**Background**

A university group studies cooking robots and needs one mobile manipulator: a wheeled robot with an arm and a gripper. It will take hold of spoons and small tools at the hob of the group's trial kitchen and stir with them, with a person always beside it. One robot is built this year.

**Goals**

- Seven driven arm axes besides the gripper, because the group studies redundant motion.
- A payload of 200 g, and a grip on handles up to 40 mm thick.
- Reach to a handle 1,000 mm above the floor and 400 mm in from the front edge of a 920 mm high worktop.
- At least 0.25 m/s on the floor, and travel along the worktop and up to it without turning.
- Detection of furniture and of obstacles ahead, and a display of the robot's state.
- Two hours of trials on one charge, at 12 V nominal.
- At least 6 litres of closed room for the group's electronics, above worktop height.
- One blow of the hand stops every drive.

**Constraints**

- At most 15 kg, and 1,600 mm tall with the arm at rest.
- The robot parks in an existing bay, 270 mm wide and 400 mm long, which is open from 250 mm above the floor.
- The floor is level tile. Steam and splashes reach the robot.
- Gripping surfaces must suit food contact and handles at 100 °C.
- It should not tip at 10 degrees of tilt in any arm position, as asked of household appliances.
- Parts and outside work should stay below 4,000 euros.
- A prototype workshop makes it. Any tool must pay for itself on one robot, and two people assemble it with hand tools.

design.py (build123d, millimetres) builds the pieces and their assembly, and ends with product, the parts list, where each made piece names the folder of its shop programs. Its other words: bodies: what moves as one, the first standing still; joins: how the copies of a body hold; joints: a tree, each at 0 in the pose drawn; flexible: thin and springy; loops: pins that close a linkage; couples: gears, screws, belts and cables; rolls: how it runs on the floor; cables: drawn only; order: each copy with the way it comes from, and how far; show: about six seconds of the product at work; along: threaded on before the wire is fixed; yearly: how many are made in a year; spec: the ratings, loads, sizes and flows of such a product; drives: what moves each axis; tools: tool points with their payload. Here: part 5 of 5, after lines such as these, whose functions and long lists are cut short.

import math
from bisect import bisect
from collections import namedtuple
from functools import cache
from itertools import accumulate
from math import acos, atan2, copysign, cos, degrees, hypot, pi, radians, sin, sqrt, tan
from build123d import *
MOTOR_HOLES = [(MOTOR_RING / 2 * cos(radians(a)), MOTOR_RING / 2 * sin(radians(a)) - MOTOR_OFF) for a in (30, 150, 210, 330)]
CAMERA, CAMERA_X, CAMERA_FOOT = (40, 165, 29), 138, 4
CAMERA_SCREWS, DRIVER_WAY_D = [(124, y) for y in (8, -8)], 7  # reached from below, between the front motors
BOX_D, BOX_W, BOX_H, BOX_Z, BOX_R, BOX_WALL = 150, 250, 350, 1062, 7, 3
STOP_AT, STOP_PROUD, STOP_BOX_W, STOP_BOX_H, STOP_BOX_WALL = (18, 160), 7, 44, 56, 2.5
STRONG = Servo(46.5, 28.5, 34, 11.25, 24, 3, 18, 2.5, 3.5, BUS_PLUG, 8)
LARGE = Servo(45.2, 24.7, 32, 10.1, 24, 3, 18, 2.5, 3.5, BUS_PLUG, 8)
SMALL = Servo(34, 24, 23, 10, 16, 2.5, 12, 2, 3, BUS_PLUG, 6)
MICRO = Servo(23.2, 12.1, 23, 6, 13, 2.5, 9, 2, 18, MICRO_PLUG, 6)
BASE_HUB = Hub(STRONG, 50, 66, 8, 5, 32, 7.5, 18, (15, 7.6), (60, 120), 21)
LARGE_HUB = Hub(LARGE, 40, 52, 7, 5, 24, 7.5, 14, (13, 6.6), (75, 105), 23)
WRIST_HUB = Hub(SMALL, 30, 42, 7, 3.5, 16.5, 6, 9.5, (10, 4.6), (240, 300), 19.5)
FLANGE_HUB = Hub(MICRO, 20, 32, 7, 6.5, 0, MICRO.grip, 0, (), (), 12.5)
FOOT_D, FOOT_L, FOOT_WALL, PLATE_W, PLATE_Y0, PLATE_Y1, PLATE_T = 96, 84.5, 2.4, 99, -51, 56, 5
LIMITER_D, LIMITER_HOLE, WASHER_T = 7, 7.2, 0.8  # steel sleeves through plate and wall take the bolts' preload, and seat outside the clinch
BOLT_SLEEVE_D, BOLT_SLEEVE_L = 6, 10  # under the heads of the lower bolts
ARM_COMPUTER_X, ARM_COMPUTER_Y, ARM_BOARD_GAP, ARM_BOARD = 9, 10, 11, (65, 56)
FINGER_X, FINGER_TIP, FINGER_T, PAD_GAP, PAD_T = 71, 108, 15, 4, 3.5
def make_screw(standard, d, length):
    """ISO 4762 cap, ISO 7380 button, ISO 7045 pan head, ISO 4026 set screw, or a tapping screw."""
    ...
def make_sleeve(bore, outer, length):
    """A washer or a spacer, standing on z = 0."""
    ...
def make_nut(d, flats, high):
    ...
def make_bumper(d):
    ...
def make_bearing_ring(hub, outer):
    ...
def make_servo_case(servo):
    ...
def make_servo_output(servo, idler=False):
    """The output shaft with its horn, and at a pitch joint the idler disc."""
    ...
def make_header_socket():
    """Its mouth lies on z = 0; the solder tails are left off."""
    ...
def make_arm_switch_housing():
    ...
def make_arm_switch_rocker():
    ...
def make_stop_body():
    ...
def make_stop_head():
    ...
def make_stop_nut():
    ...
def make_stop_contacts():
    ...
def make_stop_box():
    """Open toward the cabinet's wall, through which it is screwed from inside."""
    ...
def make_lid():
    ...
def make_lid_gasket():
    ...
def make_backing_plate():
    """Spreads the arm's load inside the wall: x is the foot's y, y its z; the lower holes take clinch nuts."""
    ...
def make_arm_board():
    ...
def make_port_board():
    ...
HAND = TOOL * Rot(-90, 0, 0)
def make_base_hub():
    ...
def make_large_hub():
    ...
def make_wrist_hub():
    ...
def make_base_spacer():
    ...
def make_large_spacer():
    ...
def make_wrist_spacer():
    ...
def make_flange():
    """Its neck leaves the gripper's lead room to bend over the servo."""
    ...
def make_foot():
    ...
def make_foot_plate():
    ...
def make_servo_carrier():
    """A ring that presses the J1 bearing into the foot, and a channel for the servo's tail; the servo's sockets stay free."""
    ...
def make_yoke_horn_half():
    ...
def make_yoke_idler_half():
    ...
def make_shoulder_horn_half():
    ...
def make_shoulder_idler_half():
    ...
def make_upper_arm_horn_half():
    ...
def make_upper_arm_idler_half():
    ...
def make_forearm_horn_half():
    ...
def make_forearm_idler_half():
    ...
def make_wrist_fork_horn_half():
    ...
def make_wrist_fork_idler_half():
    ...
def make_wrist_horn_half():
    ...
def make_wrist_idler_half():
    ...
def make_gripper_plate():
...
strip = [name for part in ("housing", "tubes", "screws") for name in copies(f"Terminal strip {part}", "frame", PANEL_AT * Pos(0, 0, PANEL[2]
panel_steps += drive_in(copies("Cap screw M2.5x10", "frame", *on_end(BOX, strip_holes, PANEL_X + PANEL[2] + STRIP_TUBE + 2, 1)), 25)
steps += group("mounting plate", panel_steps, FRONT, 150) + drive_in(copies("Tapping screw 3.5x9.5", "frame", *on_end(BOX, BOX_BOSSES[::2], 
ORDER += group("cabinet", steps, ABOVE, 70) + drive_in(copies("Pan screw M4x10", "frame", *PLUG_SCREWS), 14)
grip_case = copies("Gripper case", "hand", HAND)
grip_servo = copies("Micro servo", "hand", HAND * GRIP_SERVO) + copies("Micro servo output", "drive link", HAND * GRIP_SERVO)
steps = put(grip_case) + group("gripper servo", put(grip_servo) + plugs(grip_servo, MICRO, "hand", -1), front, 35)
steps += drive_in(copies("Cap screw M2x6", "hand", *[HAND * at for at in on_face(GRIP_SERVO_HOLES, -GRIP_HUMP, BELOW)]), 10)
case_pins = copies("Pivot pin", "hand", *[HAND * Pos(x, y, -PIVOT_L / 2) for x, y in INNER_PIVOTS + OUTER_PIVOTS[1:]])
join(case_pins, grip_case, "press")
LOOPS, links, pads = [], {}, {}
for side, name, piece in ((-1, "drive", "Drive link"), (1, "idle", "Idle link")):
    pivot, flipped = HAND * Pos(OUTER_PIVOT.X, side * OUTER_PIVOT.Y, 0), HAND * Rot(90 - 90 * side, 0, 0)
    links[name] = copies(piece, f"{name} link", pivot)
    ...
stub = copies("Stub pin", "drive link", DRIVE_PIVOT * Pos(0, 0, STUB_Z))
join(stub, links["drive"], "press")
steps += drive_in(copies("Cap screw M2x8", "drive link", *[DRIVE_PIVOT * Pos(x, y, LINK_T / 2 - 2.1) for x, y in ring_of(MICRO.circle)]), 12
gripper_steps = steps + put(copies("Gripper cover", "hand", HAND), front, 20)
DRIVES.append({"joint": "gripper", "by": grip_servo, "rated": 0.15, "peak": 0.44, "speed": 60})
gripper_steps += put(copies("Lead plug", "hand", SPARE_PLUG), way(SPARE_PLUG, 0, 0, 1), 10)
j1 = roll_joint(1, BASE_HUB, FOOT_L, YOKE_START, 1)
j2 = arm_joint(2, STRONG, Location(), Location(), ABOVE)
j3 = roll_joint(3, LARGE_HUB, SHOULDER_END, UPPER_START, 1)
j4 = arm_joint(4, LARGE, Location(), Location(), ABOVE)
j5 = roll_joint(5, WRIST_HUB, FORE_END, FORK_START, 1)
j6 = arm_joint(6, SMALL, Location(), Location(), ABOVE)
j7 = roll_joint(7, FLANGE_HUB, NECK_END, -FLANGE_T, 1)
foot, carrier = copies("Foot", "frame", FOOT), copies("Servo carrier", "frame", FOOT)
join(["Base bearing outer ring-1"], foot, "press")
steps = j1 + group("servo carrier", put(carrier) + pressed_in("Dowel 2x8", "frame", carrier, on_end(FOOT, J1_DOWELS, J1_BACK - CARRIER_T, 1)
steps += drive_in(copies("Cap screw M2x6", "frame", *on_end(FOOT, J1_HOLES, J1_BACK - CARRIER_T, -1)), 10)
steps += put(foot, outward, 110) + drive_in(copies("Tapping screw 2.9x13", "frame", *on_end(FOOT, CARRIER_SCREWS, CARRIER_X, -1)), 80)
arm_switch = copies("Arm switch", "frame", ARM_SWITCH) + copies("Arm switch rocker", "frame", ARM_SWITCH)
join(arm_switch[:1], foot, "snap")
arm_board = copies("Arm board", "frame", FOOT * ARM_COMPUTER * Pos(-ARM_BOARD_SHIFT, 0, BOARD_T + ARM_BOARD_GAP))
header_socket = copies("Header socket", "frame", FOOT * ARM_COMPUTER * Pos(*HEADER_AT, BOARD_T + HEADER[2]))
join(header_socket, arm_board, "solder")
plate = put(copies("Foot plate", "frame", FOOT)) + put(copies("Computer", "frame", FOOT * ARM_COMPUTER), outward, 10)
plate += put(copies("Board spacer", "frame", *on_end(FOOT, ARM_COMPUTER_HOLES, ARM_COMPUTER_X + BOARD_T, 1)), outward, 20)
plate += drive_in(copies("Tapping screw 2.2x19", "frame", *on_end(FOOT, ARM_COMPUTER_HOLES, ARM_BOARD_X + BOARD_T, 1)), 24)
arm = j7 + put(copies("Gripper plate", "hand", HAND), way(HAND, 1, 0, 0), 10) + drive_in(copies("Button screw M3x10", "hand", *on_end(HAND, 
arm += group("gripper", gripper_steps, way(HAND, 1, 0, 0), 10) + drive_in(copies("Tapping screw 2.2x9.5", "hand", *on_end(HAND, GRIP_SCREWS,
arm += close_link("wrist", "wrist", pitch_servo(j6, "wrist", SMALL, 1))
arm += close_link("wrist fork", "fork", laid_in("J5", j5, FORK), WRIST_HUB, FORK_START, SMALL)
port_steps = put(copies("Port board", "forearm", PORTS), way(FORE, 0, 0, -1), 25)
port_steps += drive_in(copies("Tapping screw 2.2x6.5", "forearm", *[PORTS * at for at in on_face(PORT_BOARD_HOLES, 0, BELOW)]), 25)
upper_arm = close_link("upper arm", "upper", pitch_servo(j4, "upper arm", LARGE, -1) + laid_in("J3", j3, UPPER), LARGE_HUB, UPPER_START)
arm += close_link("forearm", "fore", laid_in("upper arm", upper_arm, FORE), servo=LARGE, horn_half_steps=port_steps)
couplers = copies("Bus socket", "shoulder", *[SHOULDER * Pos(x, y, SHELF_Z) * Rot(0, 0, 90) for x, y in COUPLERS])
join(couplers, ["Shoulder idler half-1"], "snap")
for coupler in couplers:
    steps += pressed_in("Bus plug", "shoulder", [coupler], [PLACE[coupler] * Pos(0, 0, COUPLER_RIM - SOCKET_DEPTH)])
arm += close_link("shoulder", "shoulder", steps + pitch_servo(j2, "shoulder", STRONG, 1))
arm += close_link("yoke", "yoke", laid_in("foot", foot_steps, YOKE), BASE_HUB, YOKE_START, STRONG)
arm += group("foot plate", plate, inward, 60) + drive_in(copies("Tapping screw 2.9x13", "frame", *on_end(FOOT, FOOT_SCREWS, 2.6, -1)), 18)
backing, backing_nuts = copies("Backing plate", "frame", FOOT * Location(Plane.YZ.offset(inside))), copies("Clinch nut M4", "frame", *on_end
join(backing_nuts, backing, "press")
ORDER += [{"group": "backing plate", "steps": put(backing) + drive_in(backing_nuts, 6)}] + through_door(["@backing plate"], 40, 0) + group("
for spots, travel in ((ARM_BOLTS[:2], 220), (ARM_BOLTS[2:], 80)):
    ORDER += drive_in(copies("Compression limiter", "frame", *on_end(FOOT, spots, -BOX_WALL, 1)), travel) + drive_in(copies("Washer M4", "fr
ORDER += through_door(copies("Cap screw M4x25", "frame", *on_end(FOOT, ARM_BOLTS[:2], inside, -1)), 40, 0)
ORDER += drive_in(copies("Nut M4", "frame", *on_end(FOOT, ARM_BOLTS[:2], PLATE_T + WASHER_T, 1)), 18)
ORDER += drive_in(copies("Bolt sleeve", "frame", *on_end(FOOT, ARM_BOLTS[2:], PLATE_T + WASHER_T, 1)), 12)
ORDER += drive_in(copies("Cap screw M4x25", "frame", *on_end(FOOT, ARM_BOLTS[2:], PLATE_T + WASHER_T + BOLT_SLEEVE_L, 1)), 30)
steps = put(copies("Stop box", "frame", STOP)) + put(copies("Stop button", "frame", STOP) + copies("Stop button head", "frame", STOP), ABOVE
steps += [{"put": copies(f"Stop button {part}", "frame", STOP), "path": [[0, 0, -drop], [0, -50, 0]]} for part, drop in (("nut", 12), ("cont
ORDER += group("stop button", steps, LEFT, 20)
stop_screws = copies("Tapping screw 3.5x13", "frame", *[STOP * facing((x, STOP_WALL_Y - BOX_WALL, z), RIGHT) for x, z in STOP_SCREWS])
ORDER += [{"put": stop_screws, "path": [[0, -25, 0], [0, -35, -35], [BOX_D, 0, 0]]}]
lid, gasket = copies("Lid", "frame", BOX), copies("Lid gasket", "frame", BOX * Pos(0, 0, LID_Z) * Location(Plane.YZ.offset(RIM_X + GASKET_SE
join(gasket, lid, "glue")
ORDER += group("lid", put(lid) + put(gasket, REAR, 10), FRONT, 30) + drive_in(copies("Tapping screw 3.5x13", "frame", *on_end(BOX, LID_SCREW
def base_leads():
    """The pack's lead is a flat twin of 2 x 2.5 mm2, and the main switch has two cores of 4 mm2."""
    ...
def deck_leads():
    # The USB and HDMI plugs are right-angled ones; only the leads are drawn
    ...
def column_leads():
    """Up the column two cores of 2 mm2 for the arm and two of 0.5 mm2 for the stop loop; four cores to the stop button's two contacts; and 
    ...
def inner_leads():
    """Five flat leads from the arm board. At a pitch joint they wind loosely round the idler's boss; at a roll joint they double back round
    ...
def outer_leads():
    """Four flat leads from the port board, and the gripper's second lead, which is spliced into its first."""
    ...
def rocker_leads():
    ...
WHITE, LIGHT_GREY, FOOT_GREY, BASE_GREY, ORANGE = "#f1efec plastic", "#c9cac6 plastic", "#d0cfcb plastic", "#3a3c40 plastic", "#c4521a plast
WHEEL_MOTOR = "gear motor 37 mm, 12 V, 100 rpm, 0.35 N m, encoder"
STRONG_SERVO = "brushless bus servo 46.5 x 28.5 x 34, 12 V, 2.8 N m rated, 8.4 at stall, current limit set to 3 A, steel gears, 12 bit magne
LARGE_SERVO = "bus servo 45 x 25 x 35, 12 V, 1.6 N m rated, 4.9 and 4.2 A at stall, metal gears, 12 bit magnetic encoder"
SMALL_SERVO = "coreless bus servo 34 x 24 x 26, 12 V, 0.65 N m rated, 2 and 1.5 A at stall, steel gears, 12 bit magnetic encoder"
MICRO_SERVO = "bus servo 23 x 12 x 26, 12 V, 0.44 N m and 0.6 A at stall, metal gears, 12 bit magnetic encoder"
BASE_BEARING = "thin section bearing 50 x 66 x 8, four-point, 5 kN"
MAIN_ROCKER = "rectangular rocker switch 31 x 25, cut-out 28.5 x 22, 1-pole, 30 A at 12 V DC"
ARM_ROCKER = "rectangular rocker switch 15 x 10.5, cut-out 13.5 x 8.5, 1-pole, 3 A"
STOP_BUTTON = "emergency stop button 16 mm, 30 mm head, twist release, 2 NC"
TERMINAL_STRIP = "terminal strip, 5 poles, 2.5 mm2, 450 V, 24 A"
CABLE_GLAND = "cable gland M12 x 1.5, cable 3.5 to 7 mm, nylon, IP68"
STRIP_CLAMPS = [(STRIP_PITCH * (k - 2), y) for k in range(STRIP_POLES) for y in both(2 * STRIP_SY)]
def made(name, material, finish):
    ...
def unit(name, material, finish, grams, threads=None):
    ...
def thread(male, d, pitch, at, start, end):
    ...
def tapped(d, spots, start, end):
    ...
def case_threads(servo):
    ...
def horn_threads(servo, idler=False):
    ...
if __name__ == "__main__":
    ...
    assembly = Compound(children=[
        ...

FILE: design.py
        *[place * make_base_hub() for place in SPOTS["Base hub"]],  # Base hub
        *[place * make_bearing_ring(BASE_HUB, True) for place in SPOTS["Base bearing outer ring"]],  # Base bearing outer ring
        *[place * make_bearing_ring(BASE_HUB, False) for place in SPOTS["Base bearing inner ring"]],  # Base bearing inner ring
        *[place * make_base_spacer() for place in SPOTS["Base spacer"]],  # Base spacer
        *[place * make_large_hub() for place in SPOTS["Large hub"]],  # Large hub
        *[place * make_bearing_ring(LARGE_HUB, True) for place in SPOTS["Bearing 6808 outer ring"]],  # Bearing 6808 outer ring
        *[place * make_bearing_ring(LARGE_HUB, False) for place in SPOTS["Bearing 6808 inner ring"]],  # Bearing 6808 inner ring
        *[place * make_large_spacer() for place in SPOTS["Large spacer"]],  # Large spacer
        *[place * make_bumper(8) for place in SPOTS["Bumper 8"]],  # Bumper 8
        *[place * make_servo_case(SMALL) for place in SPOTS["Small servo"]],  # Small servo
        *[place * make_servo_output(SMALL, True) for place in SPOTS["Small servo output"]],  # Small servo output
        *[place * make_servo_output(SMALL) for place in SPOTS["Small servo roll output"]],  # Small servo roll output
        *[place * make_wrist_hub() for place in SPOTS["Wrist hub"]],  # Wrist hub
        *[place * make_bearing_ring(WRIST_HUB, True) for place in SPOTS["Bearing 6806 outer ring"]],  # Bearing 6806 outer ring
        *[place * make_bearing_ring(WRIST_HUB, False) for place in SPOTS["Bearing 6806 inner ring"]],  # Bearing 6806 inner ring
        *[place * make_wrist_spacer() for place in SPOTS["Wrist spacer"]],  # Wrist spacer
        *[place * make_screw("ISO4762", 2, 5) for place in SPOTS["Cap screw M2x5"]],  # Cap screw M2x5
        *[place * make_flange() for place in SPOTS["Flange"]],  # Flange
        *[place * make_bearing_ring(FLANGE_HUB, True) for place in SPOTS["Bearing 6804 outer ring"]],  # Bearing 6804 outer ring
        *[place * make_bearing_ring(FLANGE_HUB, False) for place in SPOTS["Bearing 6804 inner ring"]],  # Bearing 6804 inner ring
        *[place * make_screw("ISO4762", 2, 20) for place in SPOTS["Cap screw M2x20"]],  # Cap screw M2x20
        *[place * make_foot() for place in SPOTS["Foot"]],  # Foot
        *[place * make_servo_carrier() for place in SPOTS["Servo carrier"]],  # Servo carrier
        *[place * make_arm_switch_housing() for place in SPOTS["Arm switch"]],  # Arm switch
        *[place * make_arm_switch_rocker() for place in SPOTS["Arm switch rocker"]],  # Arm switch rocker
        *[place * make_foot_plate() for place in SPOTS["Foot plate"]],  # Foot plate
        *[place * make_sleeve(2.7, 5, ARM_BOARD_GAP) for place in SPOTS["Board spacer"]],  # Board spacer
        *[place * make_arm_board() for place in SPOTS["Arm board"]],  # Arm board
        *[place * make_header_socket() for place in SPOTS["Header socket"]],  # Header socket
        *[place * make_screw("TAPPING", 2.2, 19) for place in SPOTS["Tapping screw 2.2x19"]],  # Tapping screw 2.2x19
        *[place * make_screw("TAPPING", 2.9, 13) for place in SPOTS["Tapping screw 2.9x13"]],  # Tapping screw 2.9x13
        *[place * make_gripper_plate() for place in SPOTS["Gripper plate"]],  # Gripper plate
        *[place * make_screw("ISO7380", 3, 10) for place in SPOTS["Button screw M3x10"]],  # Button screw M3x10
        *[place * make_wrist_horn_half() for place in SPOTS["Wrist horn half"]],  # Wrist horn half
        *[place * make_wrist_idler_half() for place in SPOTS["Wrist idler half"]],  # Wrist idler half
        *[place * make_wrist_fork_horn_half() for place in SPOTS["Wrist fork horn half"]],  # Wrist fork horn half
        *[place * make_wrist_fork_idler_half() for place in SPOTS["Wrist fork idler half"]],  # Wrist fork idler half
        *[place * make_screw("ISO4762", 3, 8) for place in SPOTS["Cap screw M3x8"]],  # Cap screw M3x8
        *[place * make_port_board() for place in SPOTS["Port board"]],  # Port board
        *[place * make_screw("TAPPING", 2.2, 6.5) for place in SPOTS["Tapping screw 2.2x6.5"]],  # Tapping screw 2.2x6.5
        *[place * make_upper_arm_horn_half() for place in SPOTS["Upper arm horn half"]],  # Upper arm horn half
        *[place * make_upper_arm_idler_half() for place in SPOTS["Upper arm idler half"]],  # Upper arm idler half
        *[place * make_forearm_horn_half() for place in SPOTS["Forearm horn half"]],  # Forearm horn half
        *[place * make_forearm_idler_half() for place in SPOTS["Forearm idler half"]],  # Forearm idler half
        *[place * make_shoulder_horn_half() for place in SPOTS["Shoulder horn half"]],  # Shoulder horn half
        *[place * make_shoulder_idler_half() for place in SPOTS["Shoulder idler half"]],  # Shoulder idler half
        *[place * make_yoke_horn_half() for place in SPOTS["Yoke horn half"]],  # Yoke horn half
        *[place * make_yoke_idler_half() for place in SPOTS["Yoke idler half"]],  # Yoke idler half
        *[place * make_backing_plate() for place in SPOTS["Backing plate"]],  # Backing plate
        *[place * make_screw("ISO4762", 4, 25) for place in SPOTS["Cap screw M4x25"]],  # Cap screw M4x25
        *[place * make_nut(4, 7, 3.2) for place in SPOTS["Nut M4"]],  # Nut M4
        *[place * make_sleeve(4.2, BOLT_SLEEVE_D, BOLT_SLEEVE_L) for place in SPOTS["Bolt sleeve"]],  # Bolt sleeve
        *[place * make_sleeve(4.2, LIMITER_D, PLATE_T + BOX_WALL) for place in SPOTS["Compression limiter"]],  # Compression limiter
        *[place * make_stop_box() for place in SPOTS["Stop box"]],  # Stop box
        *[place * make_stop_body() for place in SPOTS["Stop button"]],  # Stop button
        *[place * make_stop_head() for place in SPOTS["Stop button head"]],  # Stop button head
        *[place * make_stop_nut() for place in SPOTS["Stop button nut"]],  # Stop button nut
        *[place * make_stop_contacts() for place in SPOTS["Stop button contacts"]],  # Stop button contacts
        *[place * make_lid() for place in SPOTS["Lid"]],  # Lid
        *[place * make_lid_gasket() for place in SPOTS["Lid gasket"]],  # Lid gasket
    ])

product = {
    "name": "Kitchen robot",
    "yearly": 1,
    "pieces": {
        "Chassis": made("Chassis", "galvanised steel DX51D", "zinc steel"),
        "Battery tray": made("Battery tray", "PA12", BASE_GREY),
        "Floor plate": made("Floor plate", "mild steel S235", "zinc steel"),
        "Body": made("Body", "PA12", BASE_GREY),
        "Side cover": made("Side cover", "PA12", BASE_GREY),
        "Deck": made("Deck", "PA12", BASE_GREY),
        "Screen bezel": made("Screen bezel", "PA12", BASE_GREY),
        "Screen back": made("Screen back", "PA12", BASE_GREY),
        "Wheel hub right": made("Wheel hub right", "PA12", LIGHT_GREY),
        "Wheel hub left": made("Wheel hub left", "PA12", LIGHT_GREY),
        "Roller": made("Roller", "TPU", "black rubber"),
        "Roller core": made("Roller core", "brass C260", "brass"),
        "Wheel coupling": made("Wheel coupling", "brass C360", "brass"),
        "Drive board": made("Drive board", "FR4", "green"),
        "Spigot": made("Spigot", "PA12", BASE_GREY),
        "Strap": made("Strap", "aluminium 6061-T6", "aluminium"),
        "Stop box": made("Stop box", "PA12", "yellow plastic"),
        "Mounting plate": made("Mounting plate", "aluminium 5052-H32", "aluminium"),
        "Backing plate": made("Backing plate", "aluminium 6061-T6", "aluminium"),
        "Foot": made("Foot", "PA12", FOOT_GREY),
        "Foot plate": made("Foot plate", "PA12", FOOT_GREY),
        "Servo carrier": made("Servo carrier", "PA12", WHITE),
        "Arm board": made("Arm board", "FR4", "green"),
        "Port board": made("Port board", "FR4", "green"),
        "Base spacer": made("Base spacer", "aluminium 6061-T6", "aluminium"),
        "Large spacer": made("Large spacer", "aluminium 6061-T6", "aluminium"),
        "Wrist spacer": made("Wrist spacer", "aluminium 6061-T6", "aluminium"),
        "Base hub": made("Base hub", "aluminium 6061-T6", "aluminium"),
        "Large hub": made("Large hub", "aluminium 6061-T6", "aluminium"),
        "Wrist hub": made("Wrist hub", "aluminium 6061-T6", "aluminium"),
        "Flange": made("Flange", "aluminium 6061-T6", "#77777b anodised aluminium"),
        "Yoke horn half": made("Yoke horn half", "PA12", WHITE),
        "Yoke idler half": made("Yoke idler half", "PA12", WHITE),
        "Shoulder horn half": made("Shoulder horn half", "PA12", WHITE),
        "Shoulder idler half": made("Shoulder idler half", "PA12", WHITE),
        "Upper arm horn half": made("Upper arm horn half", "PA12", WHITE),
        "Upper arm idler half": made("Upper arm idler half", "PA12", WHITE),
        "Forearm horn half": made("Forearm horn half", "PA12", WHITE),
        "Forearm idler half": made("Forearm idler half", "PA12", WHITE),
        "Wrist fork horn half": made("Wrist fork horn half", "PA12", WHITE),
        "Wrist fork idler half": made("Wrist fork idler half", "PA12", WHITE),
        "Wrist horn half": made("Wrist horn half", "PA12", WHITE),
        "Wrist idler half": made("Wrist idler half", "PA12", WHITE),
        "Gripper plate": made("Gripper plate", "PA12", WHITE),
        "Gripper cover": made("Gripper cover", "PA12", WHITE),
        "Gripper case": made("Gripper case", "PA12", WHITE),
        "Drive link": made("Drive link", "PA12", WHITE),
        "Idle link": made("Idle link", "PA12", WHITE),
        "Inner link": made("Inner link", "PA12", WHITE),
        "Knuckle": made("Knuckle", "PA12", WHITE),
        "Finger": made("Finger", "PA12", "#1f6f9a plastic"),
        "Finger pad": made("Finger pad", "silicone", "#b3202a rubber"),
        "Button screw M3x10": {"bought": "ISO7380 M3x10"},
        "Button screw M3x6": {"bought": "ISO7380 M3x6"},
        "Button screw M3x8": {"bought": "ISO7380 M3x8"},
        "Button screw M4x10": {"bought": "ISO7380 M4x10"},
        "Cap screw M2.5x10": {"bought": "ISO4762 M2.5x10"},
        "Cap screw M2.5x6": {"bought": "ISO4762 M2.5x6"},
        "Cap screw M2x20": {"bought": "ISO4762 M2x20"},
        "Cap screw M2x5": {"bought": "ISO4762 M2x5"},
        "Cap screw M2x6": {"bought": "ISO4762 M2x6"},
        "Cap screw M2x8": {"bought": "ISO4762 M2x8"},
        "Cap screw M3x10": {"bought": "ISO4762 M3x10"},
        "Cap screw M3x8": {"bought": "ISO4762 M3x8"},
        "Cap screw M4x25": {"bought": "ISO4762 M4x25", "finish": "zinc steel"},
        "Cap screw M4x40": {"bought": "ISO4762 M4x40"},
        "Cap screw M5x20": {"bought": "ISO4762 M5x20"},
        "Countersunk screw M3x16": {"bought": "ISO10642 M3x16"},
        "Pan screw M4x10": {"bought": "ISO7045 M4x10", "finish": "zinc steel"},
        "Set screw M3x3": {"bought": "ISO4026 M3x3"},
        "Tapping screw 2.2x19": {"bought": "TAPPING 2.2x19"},
        "Tapping screw 2.2x6.5": {"bought": "TAPPING 2.2x6.5"},
        "Tapping screw 2.2x9.5": {"bought": "TAPPING 2.2x9.5"},
        "Tapping screw 2.9x13": {"bought": "TAPPING 2.9x13"},
        "Tapping screw 3.5x13": {"bought": "TAPPING 3.5x13"},
        "Tapping screw 3.5x16": {"bought": "TAPPING 3.5x16"},
        "Tapping screw 3.5x9.5": {"bought": "TAPPING 3.5x9.5"},
        "Clinch nut M2.5": {"bought": "CLINCH M2.5"},
        "Magnet": {"bought": "MAGNET 8x3"},
        "Bumper 8": {"bought": "FOOT 8x3"},
        "Bumper 6": {"bought": "FOOT 6x3"},
        "Clinch nut M3": {"bought": "CLINCH M3"},
        "Clinch nut M4": {"bought": "CLINCH M4"},
        "Standoff M3": {"bought": "STANDOFF M3x10"},
        "Standoff M2.5": {"bought": "STANDOFF M2.5x10"},
        "Washer M4": {"bought": "ISO7089 M4"},
        "Washer M5": {"bought": "ISO7089 M5"},
        "Insert M3": {"bought": "INSERT M3x6"},
        "Dowel 2x8": {"bought": "ISO2338 2x8"},
        "Dowel 4x10": {"bought": "ISO2338 4x10"},
        "Nut M4": {"bought": "ISO4032 M4"},
        "Lock nut M5": {"bought": "ISO7040 M5"},
        "Socket nut": {"bought": "ISO4035 M8x1"},
        "Charge socket": {"bought": "JACK 5.5x2.1"},
        "Roller pin": unit("knurled pin 3 x 45, hardened, straight knurl at one end", "hardened stainless steel 420", "steel", 2.5),
        "Pivot pin": {"bought": "ISO2338 2.5x24"},
        "Knuckle pin": unit("knurled pin 2.5 x 18, straight knurl at one end", "stainless steel 304", "steel", 0.7),
        "Stub pin": {"bought": "ISO2338 2.5x14"},
        "Finger screw": {"bought": "TAPPING 2.2x13", "finish": "blackened steel"},
        "Pillar": unit("aluminium spacer, plain, M4 x 20", "aluminium", "aluminium", 1.9),
        "Bolt sleeve": unit("steel spacer sleeve 4.2 x 6 x 10", "steel", "zinc steel", 1.1),
        "Compression limiter": unit("steel spacer sleeve 4.2 x 7 x 8", "steel", "zinc steel", 1.5),
        "Header socket": unit("stacking socket for the computer's 40-pin header, 8.5 high", "pbt, glass-filled", "black plastic", 1.7),
        "Board spacer": unit("nylon spacer 2.7 x 5 x 11", "pa66", "white plastic", 0.2),
        "Pipe": unit("sewer pipe DN 160 x 4.0 with belled socket, EN 1401, cut to length and drilled", "PVC", ORANGE, 2330),
        "Head plug": unit("socket plug for sewer pipe DN 160, EN 1401, drilled", "PVC", ORANGE, 420),
        "Collar": unit("end cap for sewer pipe DN 160, EN 1401, its floor cut out", "PVC", ORANGE, 75),
        "Cabinet": unit("moulded switch cabinet 350 x 250 x 150, IP65, drilled", "abs", LIGHT_GREY, 1000),
        "Lid": unit("door of the moulded switch cabinet 350 x 250 x 150", "abs", LIGHT_GREY, 340),
        "Lid gasket": unit("foam gasket in the switch cabinet's door", "foam", "black foam", 4),
        "Pipe seal": unit("lip seal for DN 160 sewer pipe socket", "rubber", "black rubber", 40),
        "Wheel motor": unit(WHEEL_MOTOR, "steel", "zinc steel", 170, tapped(3, MOTOR_HOLES, 0, -5)),
        "Wheel motor shaft": unit(WHEEL_MOTOR, "steel", "steel", 7),
        "Computer": unit("single-board computer 85 x 56, 5 V 3 A, with radio", "FR4", "green", 50),
        "Lidar": unit("planar lidar 39 x 39 x 34, 5 V 0.2 A", "pc", "black plastic", 47),
        "Battery": unit("lithium-ion pack 3S4P 11.1 V 12.8 Ah, 25 A, with protection board and thermistor", "cells in shrink sleeve", "blue plastic", 600),
        "Depth camera": unit("USB depth camera 165 x 40 x 30, 5 V 0.5 A", "abs", "black plastic", 300, tapped(3, [(x - CAMERA_X, y) for x, y in CAMERA_SCREWS], 0, 7)),
        "Display": unit("7 inch touch display with HDMI and USB, 5 V 0.6 A", "glass", "#6d6a6c gloss paint", 240),
        "Main switch": unit(MAIN_ROCKER, "pa66", "black plastic", 9.4),
        "Main switch rocker": unit(MAIN_ROCKER, "pa66", "black plastic", 3.1),
        "Arm switch": unit(ARM_ROCKER, "pa66", "black plastic", 1.4),
        "Arm switch rocker": unit(ARM_ROCKER, "pa66", "red plastic", 0.5),
        "Stop button": unit(STOP_BUTTON, "pa6", "black plastic", 5, [thread(True, 16, 1, (0, 0), -9.5, -0.5)]),
        "Stop button head": unit(STOP_BUTTON, "pa6", "red plastic", 6),
        "Stop button nut": unit(STOP_BUTTON, "pa6", "grey plastic", 1.5, [thread(False, 16, 1, (0, 0), -5.9, -2)]),
        "Stop button contacts": unit(STOP_BUTTON, "pa6", "grey plastic", 5),
        "Terminal strip housing": unit(TERMINAL_STRIP, "pa6", "white plastic", 4.4),
        "Terminal strip tubes": unit(TERMINAL_STRIP, "brass", "brass", 4.8, tapped(2.5, STRIP_CLAMPS, 4.8, 5.42)),
        "Terminal strip screws": unit(TERMINAL_STRIP, "zinc steel", "zinc steel", 1.9, [thread(True, 2.5, 0.45, at, 4.8, 9.75) for at in STRIP_CLAMPS]),
        "Gland body": unit(CABLE_GLAND, "pa6", "light grey", 2, [thread(True, 12, 1.5, (0, 0), 1, -7)]),
        "Gland seal": unit(CABLE_GLAND, "rubber", "black", 0.6),
        "Gland dome nut": unit(CABLE_GLAND, "pa6", "light grey", 1.3),
        "Gland locknut": unit(CABLE_GLAND, "pa6", "light grey", 1, [thread(False, 12, 1.5, (0, 0), -2, -7)]),
        "Ferrite": unit("snap-on ferrite for a 3.5 mm cable", "ferrite in a nylon case", "black plastic", 12),
        "Grommet": {**unit("rubber grommet, open, bore 12, groove 16 x 2", "rubber", "black rubber", 1.5), "flexible": True},
        "Lead plug": unit("keyed plug, 3 poles, 2 mm pitch", "pa66", "white plastic", 0.3),
        "Bus plug": unit("keyed servo bus plug, 3 poles, 2.5 mm pitch, 5 A", "pa66", "white plastic", 0.4),
        "Bus socket": unit("keyed servo bus socket on a lead, snaps into a 2 mm panel, 3 poles, 2.5 mm pitch, 5 A", "pa66", "white plastic", 0.7),
        "Micro plug": unit("keyed servo bus plug, 3 poles, 1 mm pitch, 1 A", "pa66", "white plastic", 0.06),
        "Strong servo": unit(STRONG_SERVO, "aluminium, steel gears", "black anodised aluminium", 92, case_threads(STRONG)),
        "Strong servo output": unit(STRONG_SERVO, "aluminium", "aluminium", 10, horn_threads(STRONG, True)),
        "Strong servo roll output": unit(STRONG_SERVO, "aluminium", "aluminium", 6.5, horn_threads(STRONG)),
        "Large servo": unit(LARGE_SERVO, "aluminium, steel gears", "black plastic", 64, case_threads(LARGE)),
        "Large servo output": unit(LARGE_SERVO, "aluminium", "aluminium", 10, horn_threads(LARGE, True)),
        "Large servo roll output": unit(LARGE_SERVO, "aluminium", "aluminium", 6.5, horn_threads(LARGE)),
        "Small servo": unit(SMALL_SERVO, "aluminium, steel gears", "black plastic", 36, case_threads(SMALL)),
        "Small servo output": unit(SMALL_SERVO, "aluminium", "aluminium", 4, horn_threads(SMALL, True)),
        "Small servo roll output": unit(SMALL_SERVO, "aluminium", "aluminium", 3, horn_threads(SMALL)),
        "Micro servo": unit(MICRO_SERVO, "aluminium, steel gears", "black plastic", 18, case_threads(MICRO)),
        "Micro servo output": unit(MICRO_SERVO, "aluminium", "aluminium", 2, horn_threads(MICRO)),
        "Base bearing outer ring": unit(BASE_BEARING, "bearing steel", "ground steel", 37),
        "Base bearing inner ring": unit(BASE_BEARING, "bearing steel", "ground steel", 25.4),
        "Bearing 6808 outer ring": unit("thin section bearing 40 x 52 x 7, four-point", "bearing steel", "ground steel", 22),
        "Bearing 6808 inner ring": unit("thin section bearing 40 x 52 x 7, four-point", "bearing steel", "ground steel", 11),
        "Bearing 6806 outer ring": unit("thin section bearing 30 x 42 x 7, four-point", "bearing steel", "ground steel", 17),
        "Bearing 6806 inner ring": unit("thin section bearing 30 x 42 x 7, four-point", "bearing steel", "ground steel", 9),
        "Bearing 6804 outer ring": {"bought": "BEARING 6804"},
        "Bearing 6804 inner ring": {"bought": "BEARING 6804"},
    },
    "bodies": BODIES,
    "joins": JOINS,
    "joints": JOINTS,
    "loops": LOOPS,
    "couples": [{"follows": "idle link", "drive": "gripper", "ratio": 1, "between": links["idle"] + links["drive"]}],
    "drives": DRIVES,

    "tools": [{"on": grip_case[0], "at": spot(HAND, FINGER_TIP - 12, 0, 0), "payload_kg": 0.2}],
    # Tall and narrow, it tips at 12.3 degrees lengthways, 8.7 toward the hanging arm, 7.8 while it stirs and 5.8 with the arm out and loaded: short of
    # the 10 degrees of a household appliance. It is for level floors and attended use, and drives only with the arm hanging, at 0.3 m/s and 0.5 m/s2
    # at most. At 2 degrees of lean the tilt sensor cuts all drives.
    "rolls": {"along": [1, 0, 0], "wheels": TYRES},
    # Battery rail, 9 to 12.6 V, 25 A: pack -> XT60 plug -> 20 A blade fuse on the drive board -> Mega-Fit plug -> main switch. The pack's own board reads its thermistor.
    #   Charge socket, for a 12.6 V 2 A lithium charger: 3 A fuse -> cut-off above 13.2 V -> blocking diode -> pack.
    # Drive rail, 12 V: the battery rail through the stop relay. The wheels (8 A at peak) rest while the arm works (18.6 A, should all eight servos stall at once).
    #   Stop button: its first contact opens the relay's coil, by two cores of the column's lead; its second opens the arm board's switch and tells the arm's computer.
    #   Twisting it out starts nothing: the coil's latch falls within 2 ms, and only the controller sets it, on a touch of the screen. The controller can also
    #   hold it off, and does so when its tilt sensor trips. No servo has a brake, so the arm sinks against its gears.
    #   Wheel motors: a DRV8871 each, limited to 2 A. Their encoders take 3.3 V and report to the drive board's controller by the same six-core leads.
    #   Arm: 15 A blade fuse, which bears that stall for the second until the servos let go -> Sabre plug (18 A) -> column's lead of 2 x 2 mm2 -> terminal strip (24 A)
    #   -> feed -> XT30 plug (15 A) -> arm board, whose rocker gates it. Each servo has its own driver and encoder, and its own lead, fused for its plugs and cores:
    #   J1, J2 (3 A each), J3, J4 (4.2 A each) and the port board (4.2 A): 5 A fuses on the arm board -> 5 A plugs and 0.34 mm2.
    #   J5, J6 (1.5 A each): 2 A fuses on the port board -> 3 A plugs and 0.34 mm2. J7, gripper (0.6 A each), service port: 1 A fuses -> 1 A plugs and 0.08 mm2.
    #   The gripper's second lead lies behind the gripper's fuse.
    # Base 5 V, 3 A, from the drive board: computer, and from this lidar (0.2 A), camera (0.5 A) and display (0.6 A) by their own leads.
    # Arm 5 V, 2 A, from the arm board (12 V ahead of the relay, 2 A fuse, by the column's lead): the arm's computer, on whose header the board stacks, and which
    #   drives the bus through it. The computers talk by radio.
    "cables": base_leads() + deck_leads() + column_leads() + inner_leads() + outer_leads() + rocker_leads(),
    "order": ORDER,
    "show": [{"move": {"roll": 200, "J1": 25, "J2": 100, "J3": -45, "J4": -75, "J5": 20, "J6": 10, "J7": -90, "gripper": 60}, "seconds": 1.8},
             {"move": {"J1": -10, "J2": 78, "J3": -7, "J4": -57, "J5": 85, "J6": 32, "J7": 0}, "seconds": 1},
             {"move": {"gripper": 4}, "seconds": 0.6},
             {"move": {"J1": 1, "J2": 57, "J3": -4, "J4": -37, "J5": 92, "J6": 41, "J7": -30}, "seconds": 0.5},
             {"move": {"J1": 0, "J2": 60, "J3": -8, "J4": -51, "J5": 88, "J6": 48, "J7": -60}, "seconds": 0.5},
             {"move": {"J1": -6, "J2": 68, "J3": -9, "J4": -49, "J5": 95, "J6": 47, "J7": -30}, "seconds": 0.5},
             {"move": {"J1": 1, "J2": 61, "J3": -9, "J4": -37, "J5": 87, "J6": 46, "J7": 0}, "seconds": 0.5},
             {"move": {"roll": 0, "J1": 0, "J2": 0, "J3": 0, "J4": 0, "J5": 0, "J6": 0, "gripper": 0}, "seconds": 1.6}],
    "spec": {"grams": 12900, "volts": 12, "size": [None, None, BOX_Z + BOX_H + STOP_PROUD]},
}
